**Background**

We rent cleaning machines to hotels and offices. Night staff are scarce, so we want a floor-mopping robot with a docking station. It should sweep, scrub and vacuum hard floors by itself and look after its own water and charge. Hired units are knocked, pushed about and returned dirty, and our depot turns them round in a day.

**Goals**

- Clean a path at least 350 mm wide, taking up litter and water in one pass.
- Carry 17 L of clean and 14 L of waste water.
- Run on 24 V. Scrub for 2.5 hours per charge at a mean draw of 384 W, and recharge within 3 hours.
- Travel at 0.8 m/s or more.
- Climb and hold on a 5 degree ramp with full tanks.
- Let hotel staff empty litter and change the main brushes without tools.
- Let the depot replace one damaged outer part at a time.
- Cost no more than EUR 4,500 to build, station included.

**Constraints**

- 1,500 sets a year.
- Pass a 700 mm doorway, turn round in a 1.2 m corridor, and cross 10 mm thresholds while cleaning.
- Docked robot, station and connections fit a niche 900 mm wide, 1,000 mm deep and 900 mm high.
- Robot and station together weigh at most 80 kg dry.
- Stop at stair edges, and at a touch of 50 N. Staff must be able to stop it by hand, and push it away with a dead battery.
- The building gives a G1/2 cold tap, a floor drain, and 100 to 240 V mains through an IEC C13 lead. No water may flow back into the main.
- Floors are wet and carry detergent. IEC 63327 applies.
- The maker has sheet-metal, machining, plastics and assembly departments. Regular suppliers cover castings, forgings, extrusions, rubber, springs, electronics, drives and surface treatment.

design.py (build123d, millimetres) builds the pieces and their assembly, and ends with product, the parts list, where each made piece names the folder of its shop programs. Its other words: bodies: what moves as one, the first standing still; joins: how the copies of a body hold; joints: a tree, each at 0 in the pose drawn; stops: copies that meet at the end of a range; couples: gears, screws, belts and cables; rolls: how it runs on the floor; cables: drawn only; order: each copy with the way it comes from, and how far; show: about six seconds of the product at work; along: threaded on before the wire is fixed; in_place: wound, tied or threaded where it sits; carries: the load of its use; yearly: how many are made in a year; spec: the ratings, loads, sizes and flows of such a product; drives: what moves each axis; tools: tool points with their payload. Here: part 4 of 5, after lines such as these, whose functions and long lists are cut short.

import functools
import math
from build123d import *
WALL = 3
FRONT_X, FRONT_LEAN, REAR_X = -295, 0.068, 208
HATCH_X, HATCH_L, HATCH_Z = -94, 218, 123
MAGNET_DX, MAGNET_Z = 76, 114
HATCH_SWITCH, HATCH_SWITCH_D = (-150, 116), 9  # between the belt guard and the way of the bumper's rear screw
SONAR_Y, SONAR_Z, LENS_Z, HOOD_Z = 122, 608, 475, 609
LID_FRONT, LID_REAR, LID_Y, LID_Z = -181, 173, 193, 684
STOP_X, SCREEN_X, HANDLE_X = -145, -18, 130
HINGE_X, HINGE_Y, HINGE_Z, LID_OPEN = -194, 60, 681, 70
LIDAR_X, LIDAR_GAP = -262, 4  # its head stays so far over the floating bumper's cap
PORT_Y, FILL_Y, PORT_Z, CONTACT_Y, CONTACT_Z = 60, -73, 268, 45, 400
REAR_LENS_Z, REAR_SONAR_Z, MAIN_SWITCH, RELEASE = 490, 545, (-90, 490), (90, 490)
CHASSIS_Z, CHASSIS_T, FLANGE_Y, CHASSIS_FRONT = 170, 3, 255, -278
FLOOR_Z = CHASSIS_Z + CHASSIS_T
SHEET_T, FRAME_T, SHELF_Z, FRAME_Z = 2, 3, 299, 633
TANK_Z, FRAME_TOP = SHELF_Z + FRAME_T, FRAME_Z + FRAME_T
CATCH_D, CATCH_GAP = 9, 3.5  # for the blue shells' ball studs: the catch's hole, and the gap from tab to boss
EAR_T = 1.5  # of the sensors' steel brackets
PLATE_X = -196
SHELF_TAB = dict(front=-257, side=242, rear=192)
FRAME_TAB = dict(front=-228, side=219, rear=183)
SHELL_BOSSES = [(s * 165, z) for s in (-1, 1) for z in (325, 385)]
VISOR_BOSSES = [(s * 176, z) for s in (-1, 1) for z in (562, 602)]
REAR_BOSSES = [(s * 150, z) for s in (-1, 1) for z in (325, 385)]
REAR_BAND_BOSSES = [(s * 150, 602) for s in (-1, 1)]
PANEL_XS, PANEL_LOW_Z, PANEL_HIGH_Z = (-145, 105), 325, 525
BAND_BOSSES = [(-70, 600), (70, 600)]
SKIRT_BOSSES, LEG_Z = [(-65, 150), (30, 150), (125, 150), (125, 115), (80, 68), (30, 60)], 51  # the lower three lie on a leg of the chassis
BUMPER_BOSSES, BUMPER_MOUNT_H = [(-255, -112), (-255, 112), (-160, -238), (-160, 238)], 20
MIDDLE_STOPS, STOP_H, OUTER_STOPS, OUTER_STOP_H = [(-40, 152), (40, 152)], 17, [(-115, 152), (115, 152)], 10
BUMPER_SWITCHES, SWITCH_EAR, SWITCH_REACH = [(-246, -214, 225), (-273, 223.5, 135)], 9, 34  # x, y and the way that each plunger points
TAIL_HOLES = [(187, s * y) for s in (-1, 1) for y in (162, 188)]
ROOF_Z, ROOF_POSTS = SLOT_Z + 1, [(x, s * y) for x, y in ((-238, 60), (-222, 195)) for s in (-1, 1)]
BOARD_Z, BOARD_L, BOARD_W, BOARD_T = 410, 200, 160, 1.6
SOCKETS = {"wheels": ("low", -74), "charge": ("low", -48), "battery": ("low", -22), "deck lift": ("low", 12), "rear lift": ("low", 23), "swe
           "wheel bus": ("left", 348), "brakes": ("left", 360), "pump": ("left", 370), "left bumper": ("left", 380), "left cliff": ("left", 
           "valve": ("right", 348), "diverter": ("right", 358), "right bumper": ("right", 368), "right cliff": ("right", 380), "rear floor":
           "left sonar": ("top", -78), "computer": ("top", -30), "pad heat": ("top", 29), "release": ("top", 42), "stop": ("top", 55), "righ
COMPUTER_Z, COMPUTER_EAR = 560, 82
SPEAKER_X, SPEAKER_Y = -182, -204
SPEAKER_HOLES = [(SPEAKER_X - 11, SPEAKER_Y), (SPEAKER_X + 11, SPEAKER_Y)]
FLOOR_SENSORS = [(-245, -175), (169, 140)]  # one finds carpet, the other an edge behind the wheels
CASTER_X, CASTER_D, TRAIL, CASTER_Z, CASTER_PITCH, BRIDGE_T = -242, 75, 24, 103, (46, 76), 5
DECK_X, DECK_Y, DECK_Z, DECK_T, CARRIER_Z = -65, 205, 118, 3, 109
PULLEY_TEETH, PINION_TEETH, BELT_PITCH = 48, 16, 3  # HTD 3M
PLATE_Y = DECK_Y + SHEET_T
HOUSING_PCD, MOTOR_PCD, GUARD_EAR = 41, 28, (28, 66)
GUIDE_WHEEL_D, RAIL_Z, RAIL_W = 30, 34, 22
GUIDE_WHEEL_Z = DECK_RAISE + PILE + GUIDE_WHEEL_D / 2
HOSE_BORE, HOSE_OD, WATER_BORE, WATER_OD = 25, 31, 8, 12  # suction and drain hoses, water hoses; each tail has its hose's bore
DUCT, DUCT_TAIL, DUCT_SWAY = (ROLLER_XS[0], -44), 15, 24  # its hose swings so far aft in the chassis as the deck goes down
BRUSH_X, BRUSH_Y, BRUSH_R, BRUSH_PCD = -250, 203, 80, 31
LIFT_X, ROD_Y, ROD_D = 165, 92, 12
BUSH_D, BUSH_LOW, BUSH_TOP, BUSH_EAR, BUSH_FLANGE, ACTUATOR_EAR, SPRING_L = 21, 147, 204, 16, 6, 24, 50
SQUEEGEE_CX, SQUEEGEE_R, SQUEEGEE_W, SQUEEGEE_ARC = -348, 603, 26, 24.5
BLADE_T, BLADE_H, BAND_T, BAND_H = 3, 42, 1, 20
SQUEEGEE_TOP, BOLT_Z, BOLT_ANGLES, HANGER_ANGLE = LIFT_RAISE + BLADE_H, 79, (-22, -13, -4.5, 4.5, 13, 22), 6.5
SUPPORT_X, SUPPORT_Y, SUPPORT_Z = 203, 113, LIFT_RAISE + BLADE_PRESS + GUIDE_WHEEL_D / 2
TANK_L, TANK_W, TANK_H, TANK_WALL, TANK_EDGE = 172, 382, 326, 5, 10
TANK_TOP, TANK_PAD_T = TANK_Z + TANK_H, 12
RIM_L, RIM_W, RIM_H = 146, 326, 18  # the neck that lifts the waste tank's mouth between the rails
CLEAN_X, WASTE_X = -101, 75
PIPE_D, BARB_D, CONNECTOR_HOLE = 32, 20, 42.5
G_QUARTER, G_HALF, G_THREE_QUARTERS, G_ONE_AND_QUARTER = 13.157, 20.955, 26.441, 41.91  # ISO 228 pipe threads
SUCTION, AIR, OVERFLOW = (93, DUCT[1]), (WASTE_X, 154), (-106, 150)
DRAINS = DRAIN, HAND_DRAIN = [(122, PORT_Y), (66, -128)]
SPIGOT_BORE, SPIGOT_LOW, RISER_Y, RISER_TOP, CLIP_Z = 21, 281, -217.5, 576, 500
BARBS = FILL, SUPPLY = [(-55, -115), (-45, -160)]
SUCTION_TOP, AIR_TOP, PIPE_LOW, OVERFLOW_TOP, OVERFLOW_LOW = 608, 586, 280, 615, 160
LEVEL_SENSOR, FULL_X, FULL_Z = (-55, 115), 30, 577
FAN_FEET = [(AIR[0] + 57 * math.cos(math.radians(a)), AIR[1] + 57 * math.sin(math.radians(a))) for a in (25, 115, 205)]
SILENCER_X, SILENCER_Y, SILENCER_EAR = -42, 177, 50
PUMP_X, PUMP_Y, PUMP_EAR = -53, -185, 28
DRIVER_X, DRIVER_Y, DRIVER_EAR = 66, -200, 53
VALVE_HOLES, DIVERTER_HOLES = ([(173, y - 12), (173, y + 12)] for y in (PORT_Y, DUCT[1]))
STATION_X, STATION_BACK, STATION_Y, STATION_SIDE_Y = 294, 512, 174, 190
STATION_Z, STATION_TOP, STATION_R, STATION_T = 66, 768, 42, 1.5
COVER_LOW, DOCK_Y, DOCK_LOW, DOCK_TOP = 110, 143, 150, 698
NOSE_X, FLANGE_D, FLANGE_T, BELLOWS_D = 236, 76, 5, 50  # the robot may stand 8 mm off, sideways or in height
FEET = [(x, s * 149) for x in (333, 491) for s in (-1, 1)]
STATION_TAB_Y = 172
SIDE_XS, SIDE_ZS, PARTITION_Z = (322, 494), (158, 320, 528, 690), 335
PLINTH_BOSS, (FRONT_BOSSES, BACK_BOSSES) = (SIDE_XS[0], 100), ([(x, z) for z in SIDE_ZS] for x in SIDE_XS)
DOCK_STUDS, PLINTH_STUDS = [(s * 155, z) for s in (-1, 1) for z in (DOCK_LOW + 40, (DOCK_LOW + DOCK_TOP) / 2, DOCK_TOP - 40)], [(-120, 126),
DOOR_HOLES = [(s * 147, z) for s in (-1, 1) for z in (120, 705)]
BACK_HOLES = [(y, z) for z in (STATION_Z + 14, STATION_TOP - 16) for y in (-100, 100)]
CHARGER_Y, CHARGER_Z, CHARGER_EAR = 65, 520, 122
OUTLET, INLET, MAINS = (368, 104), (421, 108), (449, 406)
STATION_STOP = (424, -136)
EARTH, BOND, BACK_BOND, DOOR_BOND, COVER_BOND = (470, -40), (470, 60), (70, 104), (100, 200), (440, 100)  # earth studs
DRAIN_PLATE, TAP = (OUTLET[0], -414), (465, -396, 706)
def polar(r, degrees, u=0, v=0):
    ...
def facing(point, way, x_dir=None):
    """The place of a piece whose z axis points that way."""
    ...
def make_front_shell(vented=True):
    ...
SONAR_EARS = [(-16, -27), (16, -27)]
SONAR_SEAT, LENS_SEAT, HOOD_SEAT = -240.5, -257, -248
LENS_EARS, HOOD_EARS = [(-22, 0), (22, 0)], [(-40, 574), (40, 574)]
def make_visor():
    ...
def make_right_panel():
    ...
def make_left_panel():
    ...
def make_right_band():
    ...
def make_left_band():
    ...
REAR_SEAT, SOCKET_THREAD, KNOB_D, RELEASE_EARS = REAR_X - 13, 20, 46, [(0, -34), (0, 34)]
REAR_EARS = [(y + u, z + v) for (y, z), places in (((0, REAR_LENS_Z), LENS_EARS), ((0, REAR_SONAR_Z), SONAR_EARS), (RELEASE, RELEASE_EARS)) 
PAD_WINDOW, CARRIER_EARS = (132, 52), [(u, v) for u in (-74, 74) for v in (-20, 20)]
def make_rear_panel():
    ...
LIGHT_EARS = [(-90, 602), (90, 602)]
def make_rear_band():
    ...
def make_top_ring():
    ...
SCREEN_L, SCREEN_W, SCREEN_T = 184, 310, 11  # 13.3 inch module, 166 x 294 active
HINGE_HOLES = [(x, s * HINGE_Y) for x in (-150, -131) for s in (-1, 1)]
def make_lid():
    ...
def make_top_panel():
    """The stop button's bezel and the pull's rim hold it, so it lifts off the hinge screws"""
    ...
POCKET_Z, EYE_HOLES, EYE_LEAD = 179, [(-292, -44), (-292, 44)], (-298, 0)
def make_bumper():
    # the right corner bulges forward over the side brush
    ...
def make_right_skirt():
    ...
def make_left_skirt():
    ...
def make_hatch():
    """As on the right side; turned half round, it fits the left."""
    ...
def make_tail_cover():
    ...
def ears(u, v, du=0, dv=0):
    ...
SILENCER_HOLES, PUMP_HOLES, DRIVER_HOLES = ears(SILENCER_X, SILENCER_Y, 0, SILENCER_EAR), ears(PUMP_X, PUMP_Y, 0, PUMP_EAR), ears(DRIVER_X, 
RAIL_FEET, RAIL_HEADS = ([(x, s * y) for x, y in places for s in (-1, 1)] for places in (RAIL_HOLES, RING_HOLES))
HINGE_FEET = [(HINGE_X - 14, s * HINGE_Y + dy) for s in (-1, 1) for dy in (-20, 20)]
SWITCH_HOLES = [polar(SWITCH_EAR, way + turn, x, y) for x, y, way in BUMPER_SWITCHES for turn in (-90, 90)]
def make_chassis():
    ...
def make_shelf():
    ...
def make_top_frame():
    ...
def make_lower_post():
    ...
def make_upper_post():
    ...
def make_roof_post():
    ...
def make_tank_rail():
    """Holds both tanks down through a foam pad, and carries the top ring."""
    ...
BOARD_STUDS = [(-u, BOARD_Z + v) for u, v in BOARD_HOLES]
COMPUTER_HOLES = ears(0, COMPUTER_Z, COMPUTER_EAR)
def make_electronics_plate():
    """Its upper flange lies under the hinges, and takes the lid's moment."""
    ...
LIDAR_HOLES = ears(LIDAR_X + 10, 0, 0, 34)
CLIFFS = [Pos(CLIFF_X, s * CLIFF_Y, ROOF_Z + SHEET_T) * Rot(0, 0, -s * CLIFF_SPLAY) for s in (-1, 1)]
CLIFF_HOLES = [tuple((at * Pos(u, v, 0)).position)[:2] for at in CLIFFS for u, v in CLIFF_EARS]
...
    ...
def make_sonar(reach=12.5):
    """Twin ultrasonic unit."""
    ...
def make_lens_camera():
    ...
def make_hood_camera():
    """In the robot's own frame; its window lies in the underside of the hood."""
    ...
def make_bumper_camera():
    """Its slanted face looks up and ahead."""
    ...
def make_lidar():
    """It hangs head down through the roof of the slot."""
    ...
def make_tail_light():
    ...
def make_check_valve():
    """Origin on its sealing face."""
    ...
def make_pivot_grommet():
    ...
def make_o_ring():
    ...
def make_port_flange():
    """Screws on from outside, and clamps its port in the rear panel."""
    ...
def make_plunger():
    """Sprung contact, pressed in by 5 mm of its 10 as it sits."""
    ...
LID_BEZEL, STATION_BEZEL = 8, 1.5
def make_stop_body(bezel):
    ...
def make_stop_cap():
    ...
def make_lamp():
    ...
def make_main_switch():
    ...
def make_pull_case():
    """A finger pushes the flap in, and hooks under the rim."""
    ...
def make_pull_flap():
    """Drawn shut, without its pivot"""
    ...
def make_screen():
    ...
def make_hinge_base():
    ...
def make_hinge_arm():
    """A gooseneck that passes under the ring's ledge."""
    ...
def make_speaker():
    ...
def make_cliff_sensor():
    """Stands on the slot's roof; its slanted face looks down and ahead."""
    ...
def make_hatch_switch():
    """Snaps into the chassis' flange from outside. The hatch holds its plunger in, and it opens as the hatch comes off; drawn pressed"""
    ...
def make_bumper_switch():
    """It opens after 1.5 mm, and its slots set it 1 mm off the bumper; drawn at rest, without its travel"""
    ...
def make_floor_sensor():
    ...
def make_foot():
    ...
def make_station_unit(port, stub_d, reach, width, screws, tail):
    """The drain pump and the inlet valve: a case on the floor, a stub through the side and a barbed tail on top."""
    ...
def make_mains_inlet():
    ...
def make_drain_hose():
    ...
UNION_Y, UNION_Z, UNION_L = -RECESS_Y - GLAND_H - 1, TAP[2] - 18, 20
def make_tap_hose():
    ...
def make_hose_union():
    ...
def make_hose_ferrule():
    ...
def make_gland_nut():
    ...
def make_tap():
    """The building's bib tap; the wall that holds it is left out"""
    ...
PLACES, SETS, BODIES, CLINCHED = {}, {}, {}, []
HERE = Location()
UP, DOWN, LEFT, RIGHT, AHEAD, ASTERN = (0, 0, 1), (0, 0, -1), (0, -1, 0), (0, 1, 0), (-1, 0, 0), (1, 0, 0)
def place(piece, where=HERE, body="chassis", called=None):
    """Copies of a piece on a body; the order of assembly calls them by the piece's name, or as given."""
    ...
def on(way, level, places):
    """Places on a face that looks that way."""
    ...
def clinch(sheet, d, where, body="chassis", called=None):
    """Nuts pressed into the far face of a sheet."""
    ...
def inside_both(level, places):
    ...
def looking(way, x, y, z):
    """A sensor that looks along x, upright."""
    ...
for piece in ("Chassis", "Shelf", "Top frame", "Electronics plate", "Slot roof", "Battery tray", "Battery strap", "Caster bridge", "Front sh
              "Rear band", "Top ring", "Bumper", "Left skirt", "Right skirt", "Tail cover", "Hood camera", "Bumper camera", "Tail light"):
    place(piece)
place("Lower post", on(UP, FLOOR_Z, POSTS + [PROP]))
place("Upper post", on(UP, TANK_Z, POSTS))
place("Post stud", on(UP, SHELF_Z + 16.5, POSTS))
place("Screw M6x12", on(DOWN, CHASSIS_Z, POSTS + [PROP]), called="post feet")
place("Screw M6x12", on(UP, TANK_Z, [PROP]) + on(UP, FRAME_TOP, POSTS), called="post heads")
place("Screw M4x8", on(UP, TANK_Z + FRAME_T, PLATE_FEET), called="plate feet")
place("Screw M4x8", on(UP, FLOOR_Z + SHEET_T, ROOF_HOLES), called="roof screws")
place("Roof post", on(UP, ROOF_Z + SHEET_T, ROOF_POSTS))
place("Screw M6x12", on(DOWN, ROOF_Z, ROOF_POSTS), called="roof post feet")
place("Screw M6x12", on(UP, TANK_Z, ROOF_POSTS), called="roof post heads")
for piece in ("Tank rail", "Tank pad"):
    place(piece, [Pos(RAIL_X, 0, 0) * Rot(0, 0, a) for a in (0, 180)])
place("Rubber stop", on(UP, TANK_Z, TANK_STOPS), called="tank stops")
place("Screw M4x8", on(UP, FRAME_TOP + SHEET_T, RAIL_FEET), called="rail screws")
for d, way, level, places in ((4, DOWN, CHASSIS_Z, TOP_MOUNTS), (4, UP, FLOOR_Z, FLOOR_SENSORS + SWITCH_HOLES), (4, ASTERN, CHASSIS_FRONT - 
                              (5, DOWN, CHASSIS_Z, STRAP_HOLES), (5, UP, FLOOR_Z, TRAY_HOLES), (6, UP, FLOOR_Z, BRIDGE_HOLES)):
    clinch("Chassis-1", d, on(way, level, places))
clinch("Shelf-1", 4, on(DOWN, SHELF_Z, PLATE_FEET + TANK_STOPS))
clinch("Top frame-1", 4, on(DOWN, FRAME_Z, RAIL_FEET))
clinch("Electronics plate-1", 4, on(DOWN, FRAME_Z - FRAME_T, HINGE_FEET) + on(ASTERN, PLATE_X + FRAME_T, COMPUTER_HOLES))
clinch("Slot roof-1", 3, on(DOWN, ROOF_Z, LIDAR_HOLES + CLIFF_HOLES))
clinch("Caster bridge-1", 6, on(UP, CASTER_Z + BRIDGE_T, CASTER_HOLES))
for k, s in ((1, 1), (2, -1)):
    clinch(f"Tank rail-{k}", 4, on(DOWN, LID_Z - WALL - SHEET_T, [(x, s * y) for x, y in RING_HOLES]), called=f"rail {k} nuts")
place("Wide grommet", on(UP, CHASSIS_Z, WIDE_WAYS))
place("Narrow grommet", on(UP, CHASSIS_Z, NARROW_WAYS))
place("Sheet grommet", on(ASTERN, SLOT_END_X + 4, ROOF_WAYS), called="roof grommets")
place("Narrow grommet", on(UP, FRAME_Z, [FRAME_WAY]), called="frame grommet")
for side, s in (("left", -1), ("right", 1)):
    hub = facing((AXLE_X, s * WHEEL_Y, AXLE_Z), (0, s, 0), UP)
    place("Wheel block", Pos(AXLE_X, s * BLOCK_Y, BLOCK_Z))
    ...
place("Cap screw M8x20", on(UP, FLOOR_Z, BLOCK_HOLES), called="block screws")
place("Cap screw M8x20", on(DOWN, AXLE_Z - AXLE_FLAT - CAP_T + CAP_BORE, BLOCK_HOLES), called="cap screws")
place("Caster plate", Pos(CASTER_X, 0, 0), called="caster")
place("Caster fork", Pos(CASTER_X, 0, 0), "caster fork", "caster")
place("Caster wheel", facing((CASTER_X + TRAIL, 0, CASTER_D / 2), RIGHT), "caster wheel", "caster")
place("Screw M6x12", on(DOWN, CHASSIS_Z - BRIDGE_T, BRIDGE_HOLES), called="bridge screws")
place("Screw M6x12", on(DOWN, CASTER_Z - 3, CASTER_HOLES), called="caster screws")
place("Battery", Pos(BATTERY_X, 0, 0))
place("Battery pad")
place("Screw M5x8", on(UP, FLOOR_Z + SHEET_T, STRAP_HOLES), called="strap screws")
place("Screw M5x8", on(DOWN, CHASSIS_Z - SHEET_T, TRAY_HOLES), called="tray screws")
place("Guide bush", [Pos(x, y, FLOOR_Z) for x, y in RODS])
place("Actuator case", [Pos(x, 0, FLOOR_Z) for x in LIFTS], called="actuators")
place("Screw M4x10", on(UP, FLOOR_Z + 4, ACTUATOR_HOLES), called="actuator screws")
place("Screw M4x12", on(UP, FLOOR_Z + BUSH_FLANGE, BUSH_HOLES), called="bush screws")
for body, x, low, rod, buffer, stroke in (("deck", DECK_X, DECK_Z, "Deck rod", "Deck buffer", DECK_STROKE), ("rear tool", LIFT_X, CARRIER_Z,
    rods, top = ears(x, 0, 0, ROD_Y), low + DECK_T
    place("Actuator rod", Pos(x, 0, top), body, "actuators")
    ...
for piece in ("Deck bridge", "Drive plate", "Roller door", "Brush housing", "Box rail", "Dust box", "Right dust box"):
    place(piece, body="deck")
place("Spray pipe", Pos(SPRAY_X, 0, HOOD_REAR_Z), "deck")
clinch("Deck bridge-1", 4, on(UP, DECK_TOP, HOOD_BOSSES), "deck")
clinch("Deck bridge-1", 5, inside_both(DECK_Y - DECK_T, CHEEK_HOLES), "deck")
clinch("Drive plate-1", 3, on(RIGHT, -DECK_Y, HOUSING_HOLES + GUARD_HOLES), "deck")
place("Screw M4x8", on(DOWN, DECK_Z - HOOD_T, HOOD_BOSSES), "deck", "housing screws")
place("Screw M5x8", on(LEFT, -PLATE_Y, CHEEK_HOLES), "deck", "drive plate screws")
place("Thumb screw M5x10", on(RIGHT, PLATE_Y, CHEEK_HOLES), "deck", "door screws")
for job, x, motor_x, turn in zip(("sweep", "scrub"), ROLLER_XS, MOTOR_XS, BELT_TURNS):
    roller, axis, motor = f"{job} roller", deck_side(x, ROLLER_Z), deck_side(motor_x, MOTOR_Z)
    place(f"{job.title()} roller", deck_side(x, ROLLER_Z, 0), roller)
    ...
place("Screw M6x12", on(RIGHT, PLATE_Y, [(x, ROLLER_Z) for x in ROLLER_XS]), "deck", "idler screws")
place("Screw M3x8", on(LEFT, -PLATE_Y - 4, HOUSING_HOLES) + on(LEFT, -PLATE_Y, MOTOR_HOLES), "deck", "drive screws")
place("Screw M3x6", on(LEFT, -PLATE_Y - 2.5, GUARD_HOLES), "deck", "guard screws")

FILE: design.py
for job, body, x, z, outside, inside in (("guide", "deck", DECK_X, GUIDE_WHEEL_Z, PLATE_Y, DECK_Y), ("support", "rear tool", SUPPORT_X, SUPPORT_Z, SUPPORT_Y, SUPPORT_Y - DECK_T)):
    for side, s in (("left", -1), ("right", 1)):
        axle = facing((x, s * outside, z), (0, s, 0))
        place("Guide wheel", axle * Pos(0, 0, 5.1), f"{side} {job} wheel", f"{side} {job} wheel")
        place("Shoulder screw", axle, body, f"{side} {job} axle")
        place("Lock nut M6", on((0, -s, 0), s * inside, [(x, z)]), body, f"{side} {job} nut")
place("Brush motor", Pos(BRUSH_X, BRUSH_Y, DECK_TOP), "deck", "brush gearmotor")
place("Brush spindle", Pos(BRUSH_X, BRUSH_Y, DECK_TOP), "side brush", "brush gearmotor")
place("Screw M3x8", on(DOWN, DECK_Z, BRUSH_HOLES), "deck", "gearmotor screws")
place("Side brush", Pos(BRUSH_X, BRUSH_Y, 0), "side brush")  # the spindle's hexagon turns it; the screw carries no torque
place("Screw M4x12", on(DOWN, BRUSH_SEAT - 4, [(BRUSH_X, BRUSH_Y)]), "side brush", "brush screw")

# squeegee
ARC = Pos(SQUEEGEE_CX, 0, 0)
place("Lift carrier", body="rear tool")
for piece in ("Squeegee body", "Front blade", "Rear blade", "Front strip", "Rear strip"):
    place(piece, ARC, "rear tool")
place("Screw M4x40", [ARC * Rot(0, 0, a) * facing((REAR_BLADE_R + BLADE_T + BAND_T, 0, BOLT_Z), ASTERN) for a in BOLT_ANGLES], "rear tool", "blade bolts")
place("Lock nut M4", [ARC * Rot(0, 0, a) * facing((FRONT_BLADE_R - BAND_T, 0, BOLT_Z), AHEAD) for a in BOLT_ANGLES], "rear tool", "blade nuts")
place("Insert M5x8", on(UP, CARRIER_Z, HANGERS), "rear tool")
place("Thumb screw M5x10", on(UP, CARRIER_TOP, HANGERS), "rear tool", "squeegee screws")
place("Nozzle elbow", Pos(*NOZZLE, SQUEEGEE_TOP + WALL + 30), "rear tool")

# tanks and plumbing
WASTE_TOP = Pos(WASTE_X, 0, TANK_TOP + RIM_H)
place("Clean tank", Pos(CLEAN_X, 0, TANK_Z))
place("Waste tank", Pos(WASTE_X, 0, TANK_Z))
place("Filler cap", Pos(CLEAN_X, 0, TANK_TOP))
place("Tank barb", on(UP, TANK_Z, BARBS))
place("Tank spigot", on(UP, TANK_Z, DRAINS))
place("Hand drain hose")
place("Hose plug", Pos(HAND_DRAIN[0], RISER_Y, RISER_TOP))
CLIP = facing((HAND_DRAIN[0], -TANK_W / 2, CLIP_Z), LEFT, ASTERN)
place("Hose clip", CLIP * Pos(0, 0, GASKET_SEAT))
place("Screw M5x8", CLIP * Pos(0, 0, GASKET_SEAT + 2.5), called="clip screw")
for pipe, at in (("suction", SUCTION), ("air", AIR), ("overflow", OVERFLOW)):
    place("Tank connector", on(UP, TANK_Z, [at]), called=f"{pipe} connector")
    place("Back nut", on(DOWN, TANK_Z, [at]), called=f"{pipe} nut")
place("Level sensor", on(UP, TANK_Z, [LEVEL_SENSOR]))
place("Full switch", on(RIGHT, -TANK_W / 2, [(FULL_X, FULL_Z)]))
place("Overflow pipe", Pos(*OVERFLOW, OVERFLOW_LOW))
place("Suction pipe", Pos(*SUCTION, PIPE_LOW))
place("Air pipe", Pos(*AIR, PIPE_LOW))
place("Suction elbow", Pos(*SUCTION, SUCTION_TOP))
place("Float cage", Pos(*AIR, AIR_TOP), called="float valve")
place("Float", Pos(AIR[0], AIR[1] + CAGE_DY, AIR_TOP + CAGE_LOW + 3 + FLOAT_D / 2), called="float valve")
place("Debris basket", WASTE_TOP)
place("Filter bag", WASTE_TOP)
place("Tank gasket", WASTE_TOP)
place("Tank lid", WASTE_TOP * Pos(0, 0, GASKET_SEAT))
place("Rivet nut M5", [CLIP, *(WASTE_TOP * Pos(*at, 0) for at in LATCHES)])
place("Thumb screw M5x16", [WASTE_TOP * Pos(*at, GASKET_SEAT + TANK_LID_T) for at in LATCHES])
place("Blower mount", on(UP, FLOOR_Z, FAN_FEET))
place("Blower", Pos(*AIR, 0))
place("Screw M4x8", on(UP, FLOOR_Z + MOUNT_H + 3, FAN_FEET), called="blower screws")
place("Silencer", Pos(SILENCER_X, SILENCER_Y, FLOOR_Z))
place("Pump", Pos(PUMP_X, PUMP_Y, FLOOR_Z))
place("Wheel driver", Pos(DRIVER_X, DRIVER_Y, FLOOR_Z))
place("Screw M4x8", on(UP, FLOOR_Z + 3, PUMP_HOLES + DRIVER_HOLES) + on(UP, FLOOR_Z + 2.5, SILENCER_HOLES), called="unit screws")
place("Drain valve", Pos(0, PORT_Y, 0))
place("Diverter", Pos(0, DUCT[1], 0))
place("Screw M4x12", on(UP, TANK_Z, VALVE_HOLES + DIVERTER_HOLES), called="valve screws")
place("Port flange", on(ASTERN, REAR_X, [(PORT_Y, PORT_Z)]))
FILL_PORT = [(FILL_Y, PORT_Z)]
place("Fill socket", on(ASTERN, REAR_X, FILL_PORT))
place("Socket nut", on(AHEAD, REAR_X - WALL, FILL_PORT))
place("Check valve", on(AHEAD, REAR_X - SOCKET_L, FILL_PORT))

# electronics and sensors
BOARD_X = PLATE_X - 7
BOARD = looking(AHEAD, BOARD_X, 0, BOARD_Z)
place("Standoff", on(AHEAD, PLATE_X + FRAME_T, BOARD_STUDS))
place("Power board", BOARD)
place("Screw M3x6", on(AHEAD, BOARD_X - BOARD_T, BOARD_STUDS), called="board screws")
place("Computer", looking(AHEAD, PLATE_X, 0, COMPUTER_Z))
place("Screw M4x8", on(AHEAD, PLATE_X - 3, COMPUTER_HOLES), called="computer screws")
place("Speaker", Pos(SPEAKER_X, SPEAKER_Y, FRAME_Z) * Rot(0, 0, 90))
place("Screw M4x8", on(UP, FRAME_TOP, SPEAKER_HOLES), called="speaker screws")
place("Lidar", Pos(LIDAR_X, 0, ROOF_Z + SHEET_T))
place("Cliff sensor", CLIFFS)
place("Screw M3x6", on(UP, ROOF_Z + SHEET_T + 2.5, LIDAR_HOLES + CLIFF_HOLES), called="lidar screws")
place("Floor sensor", [Pos(x, y, CHASSIS_Z) for x, y in FLOOR_SENSORS])
place("Screw M4x8", on(DOWN, CHASSIS_Z - 3, FLOOR_SENSORS), called="floor sensor screws")
place("Bumper switch", [Pos(x, y, CHASSIS_Z) * Rot(0, 0, way) for x, y, way in BUMPER_SWITCHES])
place("Screw M4x16", on(DOWN, CHASSIS_Z - 9, SWITCH_HOLES), called="switch screws")
place("Hatch switch", on(LEFT, -FLANGE_Y, [HATCH_SWITCH]) + on(RIGHT, FLANGE_Y, [HATCH_SWITCH]))
place("Screw M3x8", on(DOWN, POCKET_Z - WALL, EYE_HOLES), called="eye screws")
place("Sonar", [looking(AHEAD, SONAR_SEAT, s * SONAR_Y, SONAR_Z) for s in (-1, 1)], called="visor sensors")
place("Lens camera", looking(AHEAD, LENS_SEAT, 0, LENS_Z), called="visor sensors")
place("Tapping screw", on(ASTERN, SONAR_SEAT + EAR_T, [(s * SONAR_Y + u, SONAR_Z + v) for s in (-1, 1) for u, v in SONAR_EARS]) + on(ASTERN, LENS_SEAT + EAR_T, [(u, LENS_Z + v) for u, v in LENS_EARS]) + on(ASTERN, HOOD_SEAT + EAR_T, HOOD_EARS), called="visor sensor screws")
place("Sonar", looking(ASTERN, REAR_SEAT, 0, REAR_SONAR_Z), called="rear sensors")
place("Lens camera", looking(ASTERN, REAR_SEAT, 0, REAR_LENS_Z), called="rear sensors")
place("Tapping screw", on(AHEAD, REAR_SEAT - EAR_T, REAR_EARS), called="rear sensor screws")
place("Tapping screw", on(AHEAD, FRAME_TAB["rear"] - EAR_T, LIGHT_EARS), called="light screws")
PADS, CARRIER_BOLTS = ears(0, CONTACT_Z, CONTACT_Y), [(u, CONTACT_Z + v) for u, v in CARRIER_EARS]
place("Contact carrier", looking(ASTERN, REAR_X, 0, CONTACT_Z))
place("Screw M4x12", on(ASTERN, PAD_X, CARRIER_BOLTS), called="carrier screws")
place("Lock nut M4", on(AHEAD, REAR_X - WALL, CARRIER_BOLTS), called="carrier nuts")
place("Charging pad", on(ASTERN, PAD_X, PADS))
place("Thin nut M6", on(AHEAD, REAR_X, PADS))
place("Ring terminal", [looking(AHEAD, REAR_X - 3, *at) for at in PADS])
place("Pad thermistor", [looking(AHEAD, REAR_X - 4, *at) for at in PADS])
place("Lock nut M6", on(AHEAD, REAR_X - 4.5, PADS), called="pad nuts")
place("Release case", looking(ASTERN, REAR_SEAT, *RELEASE), called="brake release")
place("Release knob", looking(ASTERN, REAR_SEAT, *RELEASE), "brake release", "brake release")
place("Main switch", on(ASTERN, REAR_X, [MAIN_SWITCH]))

# covers
place("Long tapping screw", inside_both(FLANGE_Y - CHASSIS_T, SKIRT_BOSSES), called="skirt screws")
# The bumper floats on four soft rubber mounts. A touch of 40 N works a switch at 3.5 mm, and from 5 mm four rubber stops lead a blow into the chassis:
# they take the 6 J of 0.4 m/s within its travel
for piece in ("Insert M4x8", "Bumper mount"):
    place(piece, on(DOWN, FLOOR_Z + BUMPER_MOUNT_H, BUMPER_BOSSES))
place("Screw M4x8", on(DOWN, CHASSIS_Z, BUMPER_BOSSES), called="bumper screws")
place("Rubber stop", on(AHEAD, CHASSIS_FRONT - 7, MIDDLE_STOPS), called="bumper stops")
place("Short rubber stop", on(AHEAD, CHASSIS_FRONT - 7, OUTER_STOPS), called="bumper stops")
place("Screw M4x8", on(UP, FLOOR_Z + WALL, TAIL_HOLES), called="tail screws")
place("Long tapping screw", on(ASTERN, FRAME_TAB["front"] + FRAME_T, VISOR_BOSSES) + on(AHEAD, FRAME_TAB["rear"] - FRAME_T, REAR_BAND_BOSSES) + inside_both(FRAME_TAB["side"] - FRAME_T, BAND_BOSSES), called="band screws")
place("Long tapping screw", on(AHEAD, SHELF_TAB["rear"] - FRAME_T, REAR_BOSSES), called="shell screws")
# the front shell pulls off over the power board and its fuses, the side panels over pump, blower, driver and lifts
CATCHES = {"Front shell": on(AHEAD, SHELF_TAB["front"], SHELL_BOSSES),
           **{f"{side} panel": [at for z, tabs in ((PANEL_LOW_Z, SHELF_TAB), (PANEL_HIGH_Z, FRAME_TAB)) for at in on((0, s, 0), s * tabs["side"], [(x, z) for x in PANEL_XS])] for side, s in (("Left", -1), ("Right", 1))}}
for shell, catches in CATCHES.items():
    place("Stud catch", catches)
    place("Ball stud", [at * Pos(0, 0, CATCH_GAP) for at in catches], called=f"{shell} studs")
place("Screw M4x8", on(UP, LID_Z, RAIL_HEADS), called="ring screws")
for side, turn in (("right", 0), ("left", 180)):
    hatch = Pos(HATCH_X, 0, 0) * Rot(0, 0, turn)
    place("Hatch", hatch, called=f"{side} hatch")
    place("Magnet", [hatch * at for at in on(RIGHT, FLANGE_Y, ears(0, MAGNET_Z, MAGNET_DX))], called=f"{side} magnets")

# lid
HINGES = [Pos(HINGE_X, s * HINGE_Y, HINGE_Z) for s in (-1, 1)]
place("Hinge base", HINGES, called="hinges")
place("Hinge arm", HINGES, "lid", "hinges")
place("Screw M4x12", on(UP, FRAME_TOP + 3, HINGE_FEET), called="hinge feet")
place("Lid", body="lid")
place("Countersunk screw M4x8", on(UP, LID_Z + WALL, HINGE_HOLES), "lid")
place("Screen", Pos(SCREEN_X, 0, LID_Z + 2 * WALL - SCREEN_T), "lid")
place("Top panel", Pos(0, 0, LID_Z + WALL), "lid")
for piece in ("Pull case", "Pull flap"):
    place(piece, Pos(0, 0, LID_Z + WALL), "lid", "lid pull")
for body, piece, at, bezel, thick in (("lid", "Stop button", Pos(STOP_X, 0, LID_Z + 2 * WALL), LID_BEZEL, 2 * WALL), ("station", "Station stop", Pos(*STATION_STOP, STATION_TOP), STATION_BEZEL, STATION_T)):
    place(piece, at, body, f"{body} stop")
    place("Stop button cap", at * Pos(0, 0, bezel), body, f"{body} stop")  # drawn released, without its travel
    place("Stop button nut", at * Pos(0, 0, -thick - 5), body, f"{body} stop nut")

# station
for piece in ("Station base", "Station back", "Station door", "Station cover", "Station partition", "Dock panel", "Station left", "Station right", "Drain pump", "Inlet valve", "Drain hose", "Tap hose"):
    place(piece, body="station")
place("Foot", [Pos(x, y, 0) for x, y in FEET], "station")
place("Screw M8x12", on(UP, STATION_FLOOR, FEET), "station", "foot screws")
place("Screw M3x6", on(UP, STATION_FLOOR + 3, UNIT_HOLES), "station", "station unit screws")
place("Screw M3x6", on(ASTERN, STATION_BACK, BACK_HOLES[:2]), "station", "back screws")
place("Screw M3x6", on(ASTERN, STATION_BACK, BACK_HOLES[2:]) + on(ASTERN, STATION_BACK + STATION_T, DOOR_HOLES), "station", "closing screws")
place("Station upright", [HERE, Pos(0, 0, DOCK_LOW + DOCK_TOP) * Rot(180, 0, 0)], "station")
place("Sheet grommet", on(UP, PARTITION_Z, PARTITION_WAYS), "station", "partition grommets")
for called, places in (("plinth screws", [PLINTH_BOSS]), ("side screws", BACK_BOSSES), ("upright screws", FRONT_BOSSES)):  # those under the partition take its tabs too
    place("Long tapping screw", [at for x, z in places for at in inside_both(STATION_TAB_Y - STATION_T - SHEET_T * (z == SIDE_ZS[1]), [(x, z)])], "station", called)
clinch("Station base-1", 3, on(DOWN, STATION_Z, UNIT_HOLES) + on(AHEAD, BACK_X - STATION_T, BACK_HOLES[:2]), "station")
clinch("Station back-1", 3, on(AHEAD, BACK_X, DOOR_HOLES), "station")
clinch("Station cover-1", 3, on(AHEAD, BACK_X - STATION_T, BACK_HOLES[2:]), "station")
clinch("Station door-1", 3, on(ASTERN, STATION_BACK + STATION_T, CHARGER_HOLES + CONTROLLER_HOLES), "station")
place("Weld stud", on(ASTERN, FACE_X, DOCK_STUDS + PLINTH_STUDS) + on(DOWN, STATION_TOP - STATION_T, [COVER_BOND]), "station")
place("Flange nut M4", on(ASTERN, FACE_X + WALL + STATION_T, DOCK_STUDS), "station", "panel nuts")
place("Flange nut M4", on(ASTERN, FACE_X + STATION_T, PLINTH_STUDS), "station", "plinth nuts")
place("Flange nut M4", on(DOWN, STATION_TOP - STATION_T - 0.8, [COVER_BOND]), "station", "cover earth nut")
EARTHED = {"base": on(UP, STATION_Z, [EARTH, BOND]), "back": on(AHEAD, STATION_BACK, [BACK_BOND]), "door": on(AHEAD, STATION_BACK + STATION_T, [DOOR_BOND])}
for sheet, where in EARTHED.items():
    place("Earth stud", where, "station", f"{sheet} earth stud")
    place("Lock nut M4", [at * Pos(0, 0, STATION_T) for at in where], "station", f"{sheet} earth nut")
place("Drain seal", on(AHEAD, NOSE_X, [(PORT_Y, PORT_Z)]), "station")
place("Plunger", [looking(AHEAD, NOSE_X + 13, s * CONTACT_Y, CONTACT_Z) for s in (-1, 1)], "station")
place("Tapping screw", on(ASTERN, NOSE_X + 13 + EAR_T, PLUNGER_EARS), "station", "plunger screws")
for piece in ("Fill spout", "Pivot grommet"):
    place(piece, on(AHEAD, SPOUT_X, FILL_PORT), "station")
place("O-ring", on(AHEAD, SEAL_X, FILL_PORT), "station")
place("Washer M12", on(ASTERN, SPOUT_X + JOURNAL_L, FILL_PORT), "station")
place("Thin nut M12", on(ASTERN, SPOUT_X + JOURNAL_L + 2.5, FILL_PORT), "station")
place("Status lamp", on(UP, STATION_TOP, STATION_LAMPS), "station")
place("Mains inlet", facing((MAINS[0], -RECESS_Y - 4, MAINS[1]), LEFT, ASTERN), "station")
place("Charger", looking(AHEAD, STATION_BACK, CHARGER_Y, CHARGER_Z), "station")
place("Station controller", looking(AHEAD, STATION_BACK, CONTROLLER_Y, CONTROLLER_Z), "station")
place("Screw M3x6", on(AHEAD, STATION_BACK - 3, CHARGER_HOLES + CONTROLLER_HOLES), "station", "charger screws")
place("Drain plate", Pos(*DRAIN_PLATE, 0), "station")
place("Tap", Pos(*TAP), "station")
place("Gland nut", on(LEFT, -RECESS_Y, [INLET]), "station")
place("Hose union", facing((INLET[0], UNION_Y, INLET[1]), LEFT), "station")
place("Hose ferrule", facing((*TAP[:2], UNION_Z), DOWN), "station")


def copies(piece, shape):
    return [location * shape for location in PLACES[piece]]


SCREWS = {**{f"Screw {size}": f"ISO7380 {size}" for size in ("M3x6", "M3x8", "M4x8", "M4x10", "M4x12", "M4x16", "M4x40", "M5x8", "M6x12", "M8x12")}, "Cap screw M8x20": "ISO4762 M8x20", "Countersunk screw M4x8": "ISO10642 M4x8",
          "Set screw M3x4": "ISO4026 M3x4", "Set screw M4x6": "ISO4026 M4x6", "Thumb screw M5x10": "DIN464 M5x10 thumb screw", "Thumb screw M5x16": "DIN464 M5x16 thumb screw",
          "Tapping screw": "TAPPING 3.9x9.5", "Long tapping screw": "TAPPING 3.9x13", "Post stud": "ROD M6x30"}

if __name__ == "__main__":
    assembly = Compound(children=[
        *copies("Front shell", make_front_shell()),  # Front shell
        *copies("Visor", make_visor()),  # Visor
        *copies("Left panel", make_left_panel()),  # Left panel
        *copies("Right panel", make_right_panel()),  # Right panel
        *copies("Left band", make_left_band()),  # Left band
        *copies("Right band", make_right_band()),  # Right band
        *copies("Rear panel", make_rear_panel()),  # Rear panel
        *copies("Rear band", make_rear_band()),  # Rear band
        *copies("Top ring", make_top_ring()),  # Top ring
        *copies("Lid", make_lid()),  # Lid
        *copies("Top panel", make_top_panel()),  # Top panel
        *copies("Bumper", make_bumper()),  # Bumper
        *copies("Left skirt", make_left_skirt()),  # Left skirt
        *copies("Right skirt", make_right_skirt()),  # Right skirt
        *copies("Hatch", make_hatch()),  # Hatch
        *copies("Tail cover", make_tail_cover()),  # Tail cover
        *copies("Chassis", make_chassis()),  # Chassis
        *copies("Shelf", make_shelf()),  # Shelf
        *copies("Top frame", make_top_frame()),  # Top frame
        *copies("Lower post", make_lower_post()),  # Lower post
        *copies("Upper post", make_upper_post()),  # Upper post
        *copies("Roof post", make_roof_post()),  # Roof post
        *copies("Tank rail", make_tank_rail()),  # Tank rail
        *copies("Electronics plate", make_electronics_plate()),  # Electronics plate
        *copies("Slot roof", make_slot_roof()),  # Slot roof

        *copies("Battery tray", make_battery_tray()),  # Battery tray
        *copies("Battery strap", make_battery_strap()),  # Battery strap
        *copies("Caster bridge", make_caster_bridge()),  # Caster bridge
        *copies("Wheel block", make_wheel_block()),  # Wheel block
        *copies("Wheel cap", make_wheel_cap()),  # Wheel cap
        *copies("Deck bridge", make_deck_bridge()),  # Deck bridge
        *copies("Drive plate", make_drive_plate()),  # Drive plate
        *copies("Roller door", make_roller_door()),  # Roller door
        *copies("Brush housing", make_brush_housing()),  # Brush housing
        *copies("Spray pipe", make_spray_pipe()),  # Spray pipe
        *copies("Dust box", make_dust_box()),  # Dust box
        *copies("Right dust box", make_right_dust_box()),  # Right dust box
        *copies("Box rail", make_box_rail()),  # Box rail
        *copies("Belt guard", make_belt_guard()),  # Belt guard
        *copies("Bearing housing", make_bearing_housing()),  # Bearing housing
        *copies("Drive shaft", make_drive_shaft()),  # Drive shaft
        *copies("Idler pin", make_idler_pin()),  # Idler pin
        *copies("Deck rod", make_deck_rod()),  # Deck rod
        *copies("Lift rod", make_lift_rod()),  # Lift rod
        *copies("Lift carrier", make_lift_carrier()),  # Lift carrier
        *copies("Squeegee body", make_squeegee_body()),  # Squeegee body
        *copies("Front blade", make_front_blade()),  # Front blade
        *copies("Rear blade", make_rear_blade()),  # Rear blade
        *copies("Front strip", make_front_strip()),  # Front strip
        *copies("Rear strip", make_rear_strip()),  # Rear strip
        *copies("Clean tank", make_clean_tank()),  # Clean tank
        *copies("Waste tank", make_waste_tank()),  # Waste tank
        *copies("Tank gasket", make_tank_gasket()),  # Tank gasket
        *copies("Tank lid", make_tank_lid()),  # Tank lid
        *copies("Debris basket", make_debris_basket()),  # Debris basket
        *copies("Suction pipe", make_suction_pipe()),  # Suction pipe
        *copies("Air pipe", make_air_pipe()),  # Air pipe
        *copies("Overflow pipe", make_overflow_pipe()),  # Overflow pipe
        *copies("Silencer", make_silencer()),  # Silencer
        *copies("Charging pad", make_charging_pad()),  # Charging pad
        *copies("Contact carrier", make_contact_carrier()),  # Contact carrier
        *copies("Power board", make_power_board()),  # Power board
        *copies("Station base", make_station_base()),  # Station base
        *copies("Station back", make_station_back()),  # Station back
        *copies("Station door", make_station_door()),  # Station door
        *copies("Station cover", make_station_cover()),  # Station cover
        *copies("Station upright", make_station_upright()),  # Station upright
        *copies("Station partition", make_station_partition()),  # Station partition
        *copies("Dock panel", make_dock_panel()),  # Dock panel
        *copies("Station left", make_station_left()),  # Station left
        *copies("Station right", make_station_right()),  # Station right
        *copies("Fill spout", make_fill_spout()),  # Fill spout
        *copies("Fill socket", make_fill_socket()),  # Fill socket
        *copies("Drain plate", make_drain_plate()),  # Drain plate
        *copies("Hub stator", make_hub_stator()),  # Hub stator
        *copies("Hub rotor", make_hub_rotor()),  # Hub rotor
        *copies("Release head", make_release_head()),  # Release head
        *copies("Release case", make_release_case()),  # Release case
        *copies("Release knob", make_release_knob()),  # Release knob
        *copies("Tyre", make_tyre()),  # Tyre
        *copies("Caster plate", make_caster_plate()),  # Caster plate
        *copies("Caster fork", make_caster_fork()),  # Caster fork
        *copies("Roller motor", make_roller_motor()),  # Roller motor
        *copies("Motor rotor", make_motor_rotor()),  # Motor rotor
        *copies("Belt", make_belt()),  # Belt
        *copies("Sweep roller", make_sweep_roller()),  # Sweep roller
        *copies("Scrub roller", make_scrub_roller()),  # Scrub roller
        *copies("Brush motor", make_brush_motor()),  # Brush motor
        *copies("Brush spindle", make_brush_spindle()),  # Brush spindle
        *copies("Side brush", make_side_brush()),  # Side brush
        *copies("Actuator case", make_actuator_case()),  # Actuator case
        *copies("Actuator rod", make_actuator_rod()),  # Actuator rod
        *copies("Guide bush", make_guide_bush()),  # Guide bush
        *copies("Battery", make_battery()),  # Battery
        *copies("Blower", make_blower()),  # Blower
        *copies("Pump", make_pump()),  # Pump
        *copies("Drain valve", make_drain_valve()),  # Drain valve
        *copies("Diverter", make_diverter()),  # Diverter
        *copies("Port flange", make_port_flange()),  # Port flange
        *copies("Tank connector", make_connector()),  # Tank connector
        *copies("Back nut", make_nut(G_ONE_AND_QUARTER, 52, 8)),  # Back nut
        *copies("Float cage", make_float_cage()),  # Float cage
        *copies("Float", make_float()),  # Float
        *copies("Tank spigot", make_spigot()),  # Tank spigot
        *copies("Hand drain hose", make_hand_hose()),  # Hand drain hose
        *copies("Hose plug", make_hose_plug()),  # Hose plug
        *copies("Hose clip", make_hose_clip()),  # Hose clip
        *copies("Filter bag", make_filter_bag()),  # Filter bag
        *copies("Wide grommet", make_cable_grommet(24, CHASSIS_T)),  # Wide grommet
        *copies("Narrow grommet", make_cable_grommet(14, CHASSIS_T)),  # Narrow grommet
        *copies("Sheet grommet", make_cable_grommet(18, SHEET_T)),  # Sheet grommet
        *copies("Sonar", make_sonar()),  # Sonar
        *copies("Lens camera", make_lens_camera()),  # Lens camera
        *copies("Hood camera", make_hood_camera()),  # Hood camera
        *copies("Bumper camera", make_bumper_camera()),  # Bumper camera
        *copies("Lidar", make_lidar()),  # Lidar
        *copies("Tail light", make_tail_light()),  # Tail light
        *copies("Check valve", make_check_valve()),  # Check valve
        *copies("Socket nut", make_nut(SOCKET_THREAD, 26, 6)),  # Socket nut
        *copies("Plunger", make_plunger()),  # Plunger
        *copies("Screen", make_screen()),  # Screen
        *copies("Hinge base", make_hinge_base()),  # Hinge base
        *copies("Hinge arm", make_hinge_arm()),  # Hinge arm
        *copies("Speaker", make_speaker()),  # Speaker
        *copies("Cliff sensor", make_cliff_sensor()),  # Cliff sensor
        *copies("Floor sensor", make_floor_sensor()),  # Floor sensor
        *copies("Bumper switch", make_bumper_switch()),  # Bumper switch
        *copies("Hatch switch", make_hatch_switch()),  # Hatch switch
        *copies("Foot", make_foot()),  # Foot
        *copies("Mains inlet", make_mains_inlet()),  # Mains inlet
        *copies("Drain hose", make_drain_hose()),  # Drain hose
        *copies("Tap hose", make_tap_hose()),  # Tap hose
        *copies("Hose union", make_hose_union()),  # Hose union
        *copies("Hose ferrule", make_hose_ferrule()),  # Hose ferrule
        *copies("Gland nut", make_gland_nut()),  # Gland nut
        *copies("Tap", make_tap()),  # Tap
        *copies("Float spring", make_float_spring()),  # Float spring
        *copies("Caster wheel", make_wheel(CASTER_D, 26, 8)),  # Caster wheel
        *copies("Guide wheel", make_wheel(GUIDE_WHEEL_D, 10, 8)),  # Guide wheel
        *copies("Pulley", make_pulley(PULLEY_TEETH, BEARING_ID, 24, (31, 37), 4, False)),  # Pulley
        *copies("Pinion", make_pulley(PINION_TEETH, 6, 14, (13.2, 20), 3, True)),  # Pinion
        *copies("Bearing outer", make_ring(RACE_D + 0.1, BEARING_OD, 0, BEARING_W)),  # Bearing outer
        *copies("Bearing inner", make_ring(BEARING_ID, RACE_D, 0, BEARING_W)),  # Bearing inner
        *copies("Buffer", make_ring(ROD_D - 0.4, 20, 0, BUSH_LOW - CARRIER_TOP)),  # Buffer
        *copies("Deck buffer", make_ring(ROD_D - 0.4, 20, 0, BUSH_LOW - DECK_TOP)),  # Deck buffer
        *copies("Nozzle elbow", make_elbow(23.7, 12, 22, 210, 36)),  # Nozzle elbow
        *copies("Suction elbow", make_elbow(PIPE_D + 0.1, 15, 32, 270, 34)),  # Suction elbow
        *copies("Tank barb", make_barb()),  # Tank barb
        *copies("Filler cap", make_filler_cap()),  # Filler cap
        *copies("Level sensor", make_level_sensor()),  # Level sensor
        *copies("Full switch", make_full_switch()),  # Full switch
        *copies("Blower mount", make_rubber_mount(15, MOUNT_H)),  # Blower mount
        *copies("Bumper mount", make_rubber_mount(15, BUMPER_MOUNT_H)),  # Bumper mount
        *copies("Rubber stop", make_rubber_mount(20, STOP_H, False)),  # Rubber stop
        *copies("Short rubber stop", make_rubber_mount(20, OUTER_STOP_H, False)),  # Short rubber stop
        *copies("Wheel driver", make_unit(94, 86, 34, ears(0, 0, DRIVER_EAR), 4.5, 7)),  # Wheel driver
        *copies("Computer", make_unit(150, 90, 30, ears(0, 0, COMPUTER_EAR), 4.5, 8)),  # Computer
        *copies("Charger", make_unit(130, 230, 62, ears(0, 0, 0, CHARGER_EAR), 3.4, 14)),  # Charger
        *copies("Station controller", make_unit(90, 70, 28, ears(0, 0, CONTROLLER_EAR), 3.4)),  # Station controller
        *copies("Stop button", make_stop_body(LID_BEZEL)),  # Stop button
        *copies("Station stop", make_stop_body(STATION_BEZEL)),  # Station stop
        *copies("Stop button cap", make_stop_cap()),  # Stop button cap
        *copies("Stop button nut", make_nut(22, 27, 5)),  # Stop button nut
        *copies("Status lamp", make_lamp()),  # Status lamp
        *copies("Drain pump", make_station_unit(OUTLET, 29.6, RECESS_Y + 20, 48, PUMP_FEET, HOSE_BORE)),  # Drain pump
        *copies("Inlet valve", make_station_unit(INLET, G_HALF, 12 - UNION_Y, 36, VALVE_FEET, WATER_BORE)),  # Inlet valve
        *copies("Shoulder screw", make_shoulder_screw()),  # Shoulder screw
        *copies("Stop washer", make_ring(6.4, 18, 0, 1.6)),  # Stop washer
        *copies("Magnet", make_round((0, 0), (5, 0), (5, 3), (0, 3))),  # Magnet
        *copies("Standoff", make_ring(3, 4.2, 0, 10)),  # Standoff
        *copies("Weld stud", make_weld_stud()),  # Weld stud
        *copies("Flange nut M4", make_flange_nut()),  # Flange nut M4
        *copies("Clinch nut M3", make_clinch_nut(3)),  # Clinch nut M3
        *copies("Clinch nut M4", make_clinch_nut(4)),  # Clinch nut M4
        *copies("Clinch nut M5", make_clinch_nut(5)),  # Clinch nut M5
        *copies("Clinch nut M6", make_clinch_nut(6)),  # Clinch nut M6
        *copies("Thin nut M6", make_nut(6, 10, 3)),  # Thin nut M6
        *copies("Ring terminal", make_ring_terminal()),  # Ring terminal
        *copies("Pad thermistor", make_thermistor()),  # Pad thermistor
        *copies("Ball stud", make_ball_stud()),  # Ball stud
        *copies("Stud catch", make_stud_catch()),  # Stud catch
        *copies("Battery pad", make_battery_pad()),  # Battery pad
        *copies("Tank pad", make_tank_pad()),  # Tank pad
        *copies("Main switch", make_main_switch()),  # Main switch
        *copies("Pull case", make_pull_case()),  # Pull case
        *copies("Pull flap", make_pull_flap()),  # Pull flap
        *copies("Drain seal", make_drain_seal()),  # Drain seal
        *copies("Pivot grommet", make_pivot_grommet()),  # Pivot grommet
        *copies("O-ring", make_o_ring()),  # O-ring
        *copies("Earth stud", make_stud()),  # Earth stud
        *copies("Insert M4x8", make_ring(4, 5, -8, 0)),  # Insert M4x8
        *copies("Insert M5x8", make_ring(5, 6, -8, 0)),  # Insert M5x8
        *copies("Rivet nut M5", make_rivet_nut()),  # Rivet nut M5
        *copies("Lock nut M4", make_nut(4, 7, 5)),  # Lock nut M4
        *copies("Lock nut M6", make_nut(6, 10, 7)),  # Lock nut M6
        *copies("Lock nut M8", make_nut(8, 13, 9.2)),  # Lock nut M8
        *copies("Washer M12", make_ring(13, 24, 0, 2.5)),  # Washer M12
        *copies("Thin nut M12", make_nut(12, 18, 6)),  # Thin nut M12
        *copies("Screw M3x6", make_screw(SCREWS["Screw M3x6"])),  # Screw M3x6
        *copies("Screw M3x8", make_screw(SCREWS["Screw M3x8"])),  # Screw M3x8
        *copies("Screw M4x8", make_screw(SCREWS["Screw M4x8"])),  # Screw M4x8
        *copies("Screw M4x10", make_screw(SCREWS["Screw M4x10"])),  # Screw M4x10
        *copies("Screw M4x12", make_screw(SCREWS["Screw M4x12"])),  # Screw M4x12
        *copies("Screw M4x16", make_screw(SCREWS["Screw M4x16"])),  # Screw M4x16
        *copies("Screw M4x40", make_screw(SCREWS["Screw M4x40"])),  # Screw M4x40
        *copies("Screw M5x8", make_screw(SCREWS["Screw M5x8"])),  # Screw M5x8
        *copies("Screw M6x12", make_screw(SCREWS["Screw M6x12"])),  # Screw M6x12
        *copies("Screw M8x12", make_screw(SCREWS["Screw M8x12"])),  # Screw M8x12
        *copies("Cap screw M8x20", make_screw(SCREWS["Cap screw M8x20"])),  # Cap screw M8x20
        *copies("Countersunk screw M4x8", make_screw(SCREWS["Countersunk screw M4x8"])),  # Countersunk screw M4x8
        *copies("Set screw M3x4", make_screw(SCREWS["Set screw M3x4"])),  # Set screw M3x4
        *copies("Set screw M4x6", make_screw(SCREWS["Set screw M4x6"])),  # Set screw M4x6
        *copies("Thumb screw M5x10", make_screw(SCREWS["Thumb screw M5x10"])),  # Thumb screw M5x10
        *copies("Thumb screw M5x16", make_screw(SCREWS["Thumb screw M5x16"])),  # Thumb screw M5x16
        *copies("Tapping screw", make_screw(SCREWS["Tapping screw"])),  # Tapping screw
        *copies("Long tapping screw", make_screw(SCREWS["Long tapping screw"])),  # Long tapping screw
        *copies("Post stud", make_screw(SCREWS["Post stud"])),  # Post stud
    ])


def made(material, finish, *pieces, **more):
    return {piece: {"folder": piece.lower().replace(" ", "_"), "material": material, "finish": finish, **more} for piece in pieces}


def bought(name, grams, finish="black plastic", material="ABS", threads=(), **more):
    return {"bought": name, "grams": grams, "finish": finish, "material": material, **({"threads": list(threads)} if threads else {}), **more}


def thread(d, start, end, male=False, pitch=None):
    return {"male": male, "d": d, "pitch": pitch or {3: 0.5, 4: 0.7, 5: 0.8, 6: 1, 8: 1.25, 12: 1.75}[d], "from": list(start), "to": list(end)}


def tapped(d, places, z0, z1):
    return [thread(d, (u, v, z0), (u, v, z1)) for u, v in places]

def names(*sets):
    return [name for key in sets for name, _ in SETS[key]]


def put(key, *moves):
    """key: a set, several sets, or a @group; the moves lead from its place outward."""
    what = [key] if isinstance(key, str) and (key[0] == "@" or key[-1].isdigit() and "-" in key) else names(key) if isinstance(key, str) else names(*key)
    return {"put": what, "path": [[c * far for c in way] for way, far in zip(moves[::2], moves[1::2])]}


def drive(key, far=30, *more):
    """Screws and nuts come along their own axes, after the further moves that bring them there."""
    ways = {}
    for name, location in SETS[key]:
        ways.setdefault(tuple(round(c, 4) + 0 for c in Plane(location).z_dir), []).append(name)
    return [{**put(key, way, far, *more), "put": these} for way, these in ways.items()]


def group(name, first, *steps):
    return {"group": name, "steps": [{"put": names(first)}, *steps]}


def wheel_on(name, way):
    return [put(f"{name} wheel", DOWN, 40), put(f"{name} axle", way, 40), *drive(f"{name} nut")]


def hinge(name, carrier, at, axis, **more):
    return {"name": name, "type": "hinge", "on": carrier, "moves": name, "at": list(at), "axis": list(axis), **more}


def slide(name, moves, at, axis, stroke, **more):
    return {"name": name, "type": "slide", "on": "chassis", "moves": moves, "at": list(at), "axis": list(axis), "range": [0, stroke], **more}


def cable(d, *corners, body="chassis", finish="black rubber"):
    """Straight runs between corners, with bends of three diameters' radius; a corner on another body names it first."""
    bodies, points = [c[0] if len(c) > 3 else body for c in corners], [Vector(c[-3:]) for c in corners]
    ways = [(b - a).normalized() for a, b in zip(points, points[1:])]
    runs = [0, *(3.2 * d * math.tan(math.radians(a.get_angle(b)) / 2) for a, b in zip(ways, ways[1:])), 0]
    through = []
    for k, way in enumerate(ways):
        length = (points[k + 1] - points[k]).length
        share = min(1, length / (runs[k] + runs[k + 1] or 1))
        ends = [(bodies[k], points[k] + way * runs[k] * share), (bodies[k + 1], points[k + 1] - way * runs[k + 1] * share)]
        through += [[on_body, [round(c, 1) for c in at], [round(c, 3) for c in way]] for on_body, at in (ends[:1] if (ends[0][1] - ends[1][1]).length < 1 else ends)]
    return {"d": d, "finish": finish, "through": through}


PLUG_X, DRIVER_TOP = BOARD_X - BOARD_T - 4, FLOOR_Z + 34


def plug(socket, level, aside=0):
    """From a socket of the power board, down through the shelf to that level; aside: where it turns down beside the board."""
    edge, at = SOCKETS[socket]
    if edge == "low":
        return [(PLUG_X, at + aside, BOARD_Z - BOARD_W / 2), (PLUG_X, at + aside, level)]
    if edge == "top":
        return [(PLUG_X, at + aside, BOARD_Z + BOARD_W / 2), (PLUG_X, at + aside, level)]
    return [(PLUG_X, math.copysign(BOARD_L / 2, aside), at), (PLUG_X, aside, at), *([(PLUG_X, aside, level)] if level else [])]


def hose_run(d, finish, *through):
    return {"d": d, "finish": finish, "through": [[body, list(at), list(way)] for body, at, way in through]}


BLUE, GLOSS, MATT, POWDER, STEEL = "#b2cbea paint", "#17181a plastic", "#141414 plastic", "black paint", "stainless steel"
HUB = "6.5 inch hub servo motor 24 V 150 W with tyre, Hall sensors, 1024-line encoder and spring-applied 8 N m brake with cable release"
RELEASE_UNIT = "over-centre freewheel knob for two Bowden cables, with NC switch 5 V 0.1 W"
CASTER = "stainless swivel castor 75 mm, 400 N, ball race"
ROLLER_MOTOR = "brushless motor 42 mm 24 V 75 W 3000 rpm with built-in driver and direction input"
GEARMOTOR = "DC motor 37 mm 24 V 15 W with 30:1 gearhead and lip seal"
ACTUATOR = "self-locking linear actuator 24 V 12 W 200 N, 60 mm stroke, with settable end switches"
HINGE = "concealed torque hinge 3 N m with a stop at 70 degrees"
PULL = "snap-in flush pull 110 x 38 with sprung flap"
STOP = "emergency stop button 22 mm, two NC contacts"
FLOAT = "ball float shut-off for 32 mm pipe, with a weighted 38 mm ball"
TAP_HOSE = "braided stainless tap hose G1/2"
JOBS = ("sweep", "scrub")

product = {
    "name": "Commercial floor-cleaning robot with docking station",
    "yearly": 1500,
    "pieces": {
        **made("ABS", BLUE, "Front shell", "Left panel", "Right panel", "Rear panel", "Top ring"),
        **made("PC-ABS", GLOSS, "Visor", "Left band", "Right band", "Rear band", "Lid"),
        **made("PC-ABS", MATT, "Bumper", "Left skirt", "Right skirt", "Hatch", "Tail cover"),
        **made("acrylic", "#232427 plastic", "Top panel"),
        **made("mild steel S235", POWDER, "Chassis", "Battery tray", "Battery strap", "Deck bridge", "Lift carrier"),
        **made("mild steel S235", "zinc steel", "Shelf", "Top frame", "Tank rail", "Caster bridge"),
        **made("aluminium 5052-H32", POWDER, "Slot roof"),
        **made("aluminium 5052-H32", "aluminium", "Electronics plate"),
        **made("aluminium 6061-T6", "aluminium", "Lower post", "Upper post", "Roof post", "Wheel block", "Wheel cap", "Bearing housing"),
        **made("stainless steel 304", STEEL, "Drive plate", "Roller door", "Box rail", "Front strip", "Rear strip", "Float spring"),
        **made("stainless steel 303", STEEL, "Drive shaft", "Idler pin"),
        **made("hardened shaft steel", "chrome", "Deck rod", "Lift rod"),
        **made("PP-GF30", MATT, "Brush housing", "Spray pipe", "Squeegee body"),
        **made("PP", "#2a2b2d plastic", "Dust box", "Right dust box", "Belt guard", "Debris basket", "Silencer"),
        **made("rubber NR", "black rubber", "Front blade", "Rear blade"),
        **made("foam", "black rubber", "Tank gasket"),  # closed-cell EPDM
        **made("HDPE", "#e8e8e0 plastic", "Clean tank"),
        **made("HDPE", "#4a4c50 plastic", "Waste tank"),
        **made("acrylic", "clear", "Tank lid"),
        **made("PVC", "grey plastic", "Suction pipe", "Air pipe", "Overflow pipe"),
        **made("brass C360", "nickel", "Charging pad", threads=[thread(6, (0, 0, -PAD_STUD), (0, 0, -2), True)]),
        **made("brass C360", "nickel", "Fill spout", threads=[thread(12, (0, 0, -SPOUT_THREAD), (0, 0, -JOURNAL_L - 3), True)]),
        **made("acetal (POM)", "black plastic", "Fill socket", threads=[thread(SOCKET_THREAD, (0, 0, -12), (0, 0, -2.5), True, 1.5), thread(G_QUARTER, (0, 0, -SOCKET_L), (0, 0, SOCKET_TAP - SOCKET_L), pitch=1.337)]),
        **made("PBT-GF30 V0", MATT, "Contact carrier"),
        **made("FR4", "green plastic", "Power board"),
        **made("steel DC01", POWDER, "Station base", "Station back", "Station door", "Station upright", "Station partition"),
        **made("steel DC01", BLUE, "Station cover"),
        **made("ABS V0", "#232324 plastic", "Station left", "Station right"),
        **made("ABS V0", MATT, "Dock panel"),
        **made("ABS", GLOSS, "Drain plate"),
        "Hub stator": bought(HUB, 1800, "steel", "steel C45"),
        "Hub rotor": bought(HUB, 1300, "aluminium", "aluminium A380"),
        "Release head": bought(HUB, 45, "zinc steel", "steel DC01"),
        "Release case": bought(RELEASE_UNIT, 90, material="PA6-GF30"),
        "Release knob": bought(RELEASE_UNIT, 25, "#b8262b plastic", "PA6-GF30"),
        "Tyre": bought(HUB, 300, "#262626 rubber", "TPU"),
        "Caster plate": bought(CASTER, 110, STEEL, "stainless steel 304"),
        "Caster fork": bought(CASTER, 170, STEEL, "stainless steel 304"),
        "Caster wheel": bought(CASTER, 120, "#333333 plastic", "PA6"),
        "Roller motor": bought(ROLLER_MOTOR, 480, "black paint", "aluminium A380", tapped(3, [polar(MOTOR_PCD / 2, a) for a in (45, 135, 225, 315)], 0, -7.5)),
        "Motor rotor": bought(ROLLER_MOTOR, 110, "steel", "steel C45"),
        "Pulley": bought("timing pulley HTD 3M 48 teeth, bore 12", 50, "aluminium", "aluminium 6061-T6", [thread(4, (0, 12, 34), (0, 6, 34)), thread(4, (12, 0, 34), (6, 0, 34))]),
        "Pinion": bought("timing pulley HTD 3M 16 teeth, bore 6", 7, "aluminium", "aluminium 6061-T6", [thread(3, (0, 7, 16.6), (0, 3, 16.6)), thread(3, (7, 0, 16.6), (3, 0, 16.6))]),
        "Belt": bought("timing belt HTD 264-3M-9", 6, "black rubber", "rubber CR"),
        "Sweep roller": bought("spiral roller brush 78 x 400, nylon bristles on a PP core", 420, "#2e2e30 plastic", "PA6"),
        "Scrub roller": bought("scrubbing roller brush 78 x 400, nylon tufts on a PP core", 480, "#55585c plastic", "PA6"),
        "Brush motor": bought(GEARMOTOR, 230, "steel", "steel DC01", tapped(3, ears(0, 0, BRUSH_PCD / 2), 0, 7)),
        "Brush spindle": bought(GEARMOTOR, 40, "steel", "stainless steel 304", tapped(4, [(0, 0)], BRUSH_SEAT - DECK_TOP, BRUSH_SEAT - DECK_TOP + 12)),
        "Side brush": bought("side brush 160 mm, nylon tufts", 70, "#1c1c1c plastic", "PA6"),
        "Guide wheel": bought("polyurethane guide wheel 30 x 10, bore 8", 8, "#333333 plastic", "PA6"),
        "Actuator case": bought(ACTUATOR, 330, "aluminium", "aluminium 6063-T6"),
        "Actuator rod": bought(ACTUATOR, 90, STEEL, "stainless steel 304", [thread(8, (0, 0, -14), (0, 0, -2), True)]),
        "Guide bush": bought("long linear ball bushing 12 x 21 x 57 with wipers and a mid flange", 70, "nickel", "bearing steel 100Cr6"),
        **{name: bought(f"rubber buffer sleeve 20 x 12 x {BUSH_LOW - top}", 7, "black rubber", "rubber NR") for name, top in (("Buffer", CARRIER_TOP), ("Deck buffer", DECK_TOP))},
        "Bearing outer": {"bought": "BEARING 6001"},
        "Bearing inner": {"bought": "BEARING 6001"},
        "Battery": bought("sealed lithium-ion battery 24 V 50 Ah with protection circuit, 60 A fuse, thermistor, on-off input and keyed socket", 7000, "#20304a plastic"),
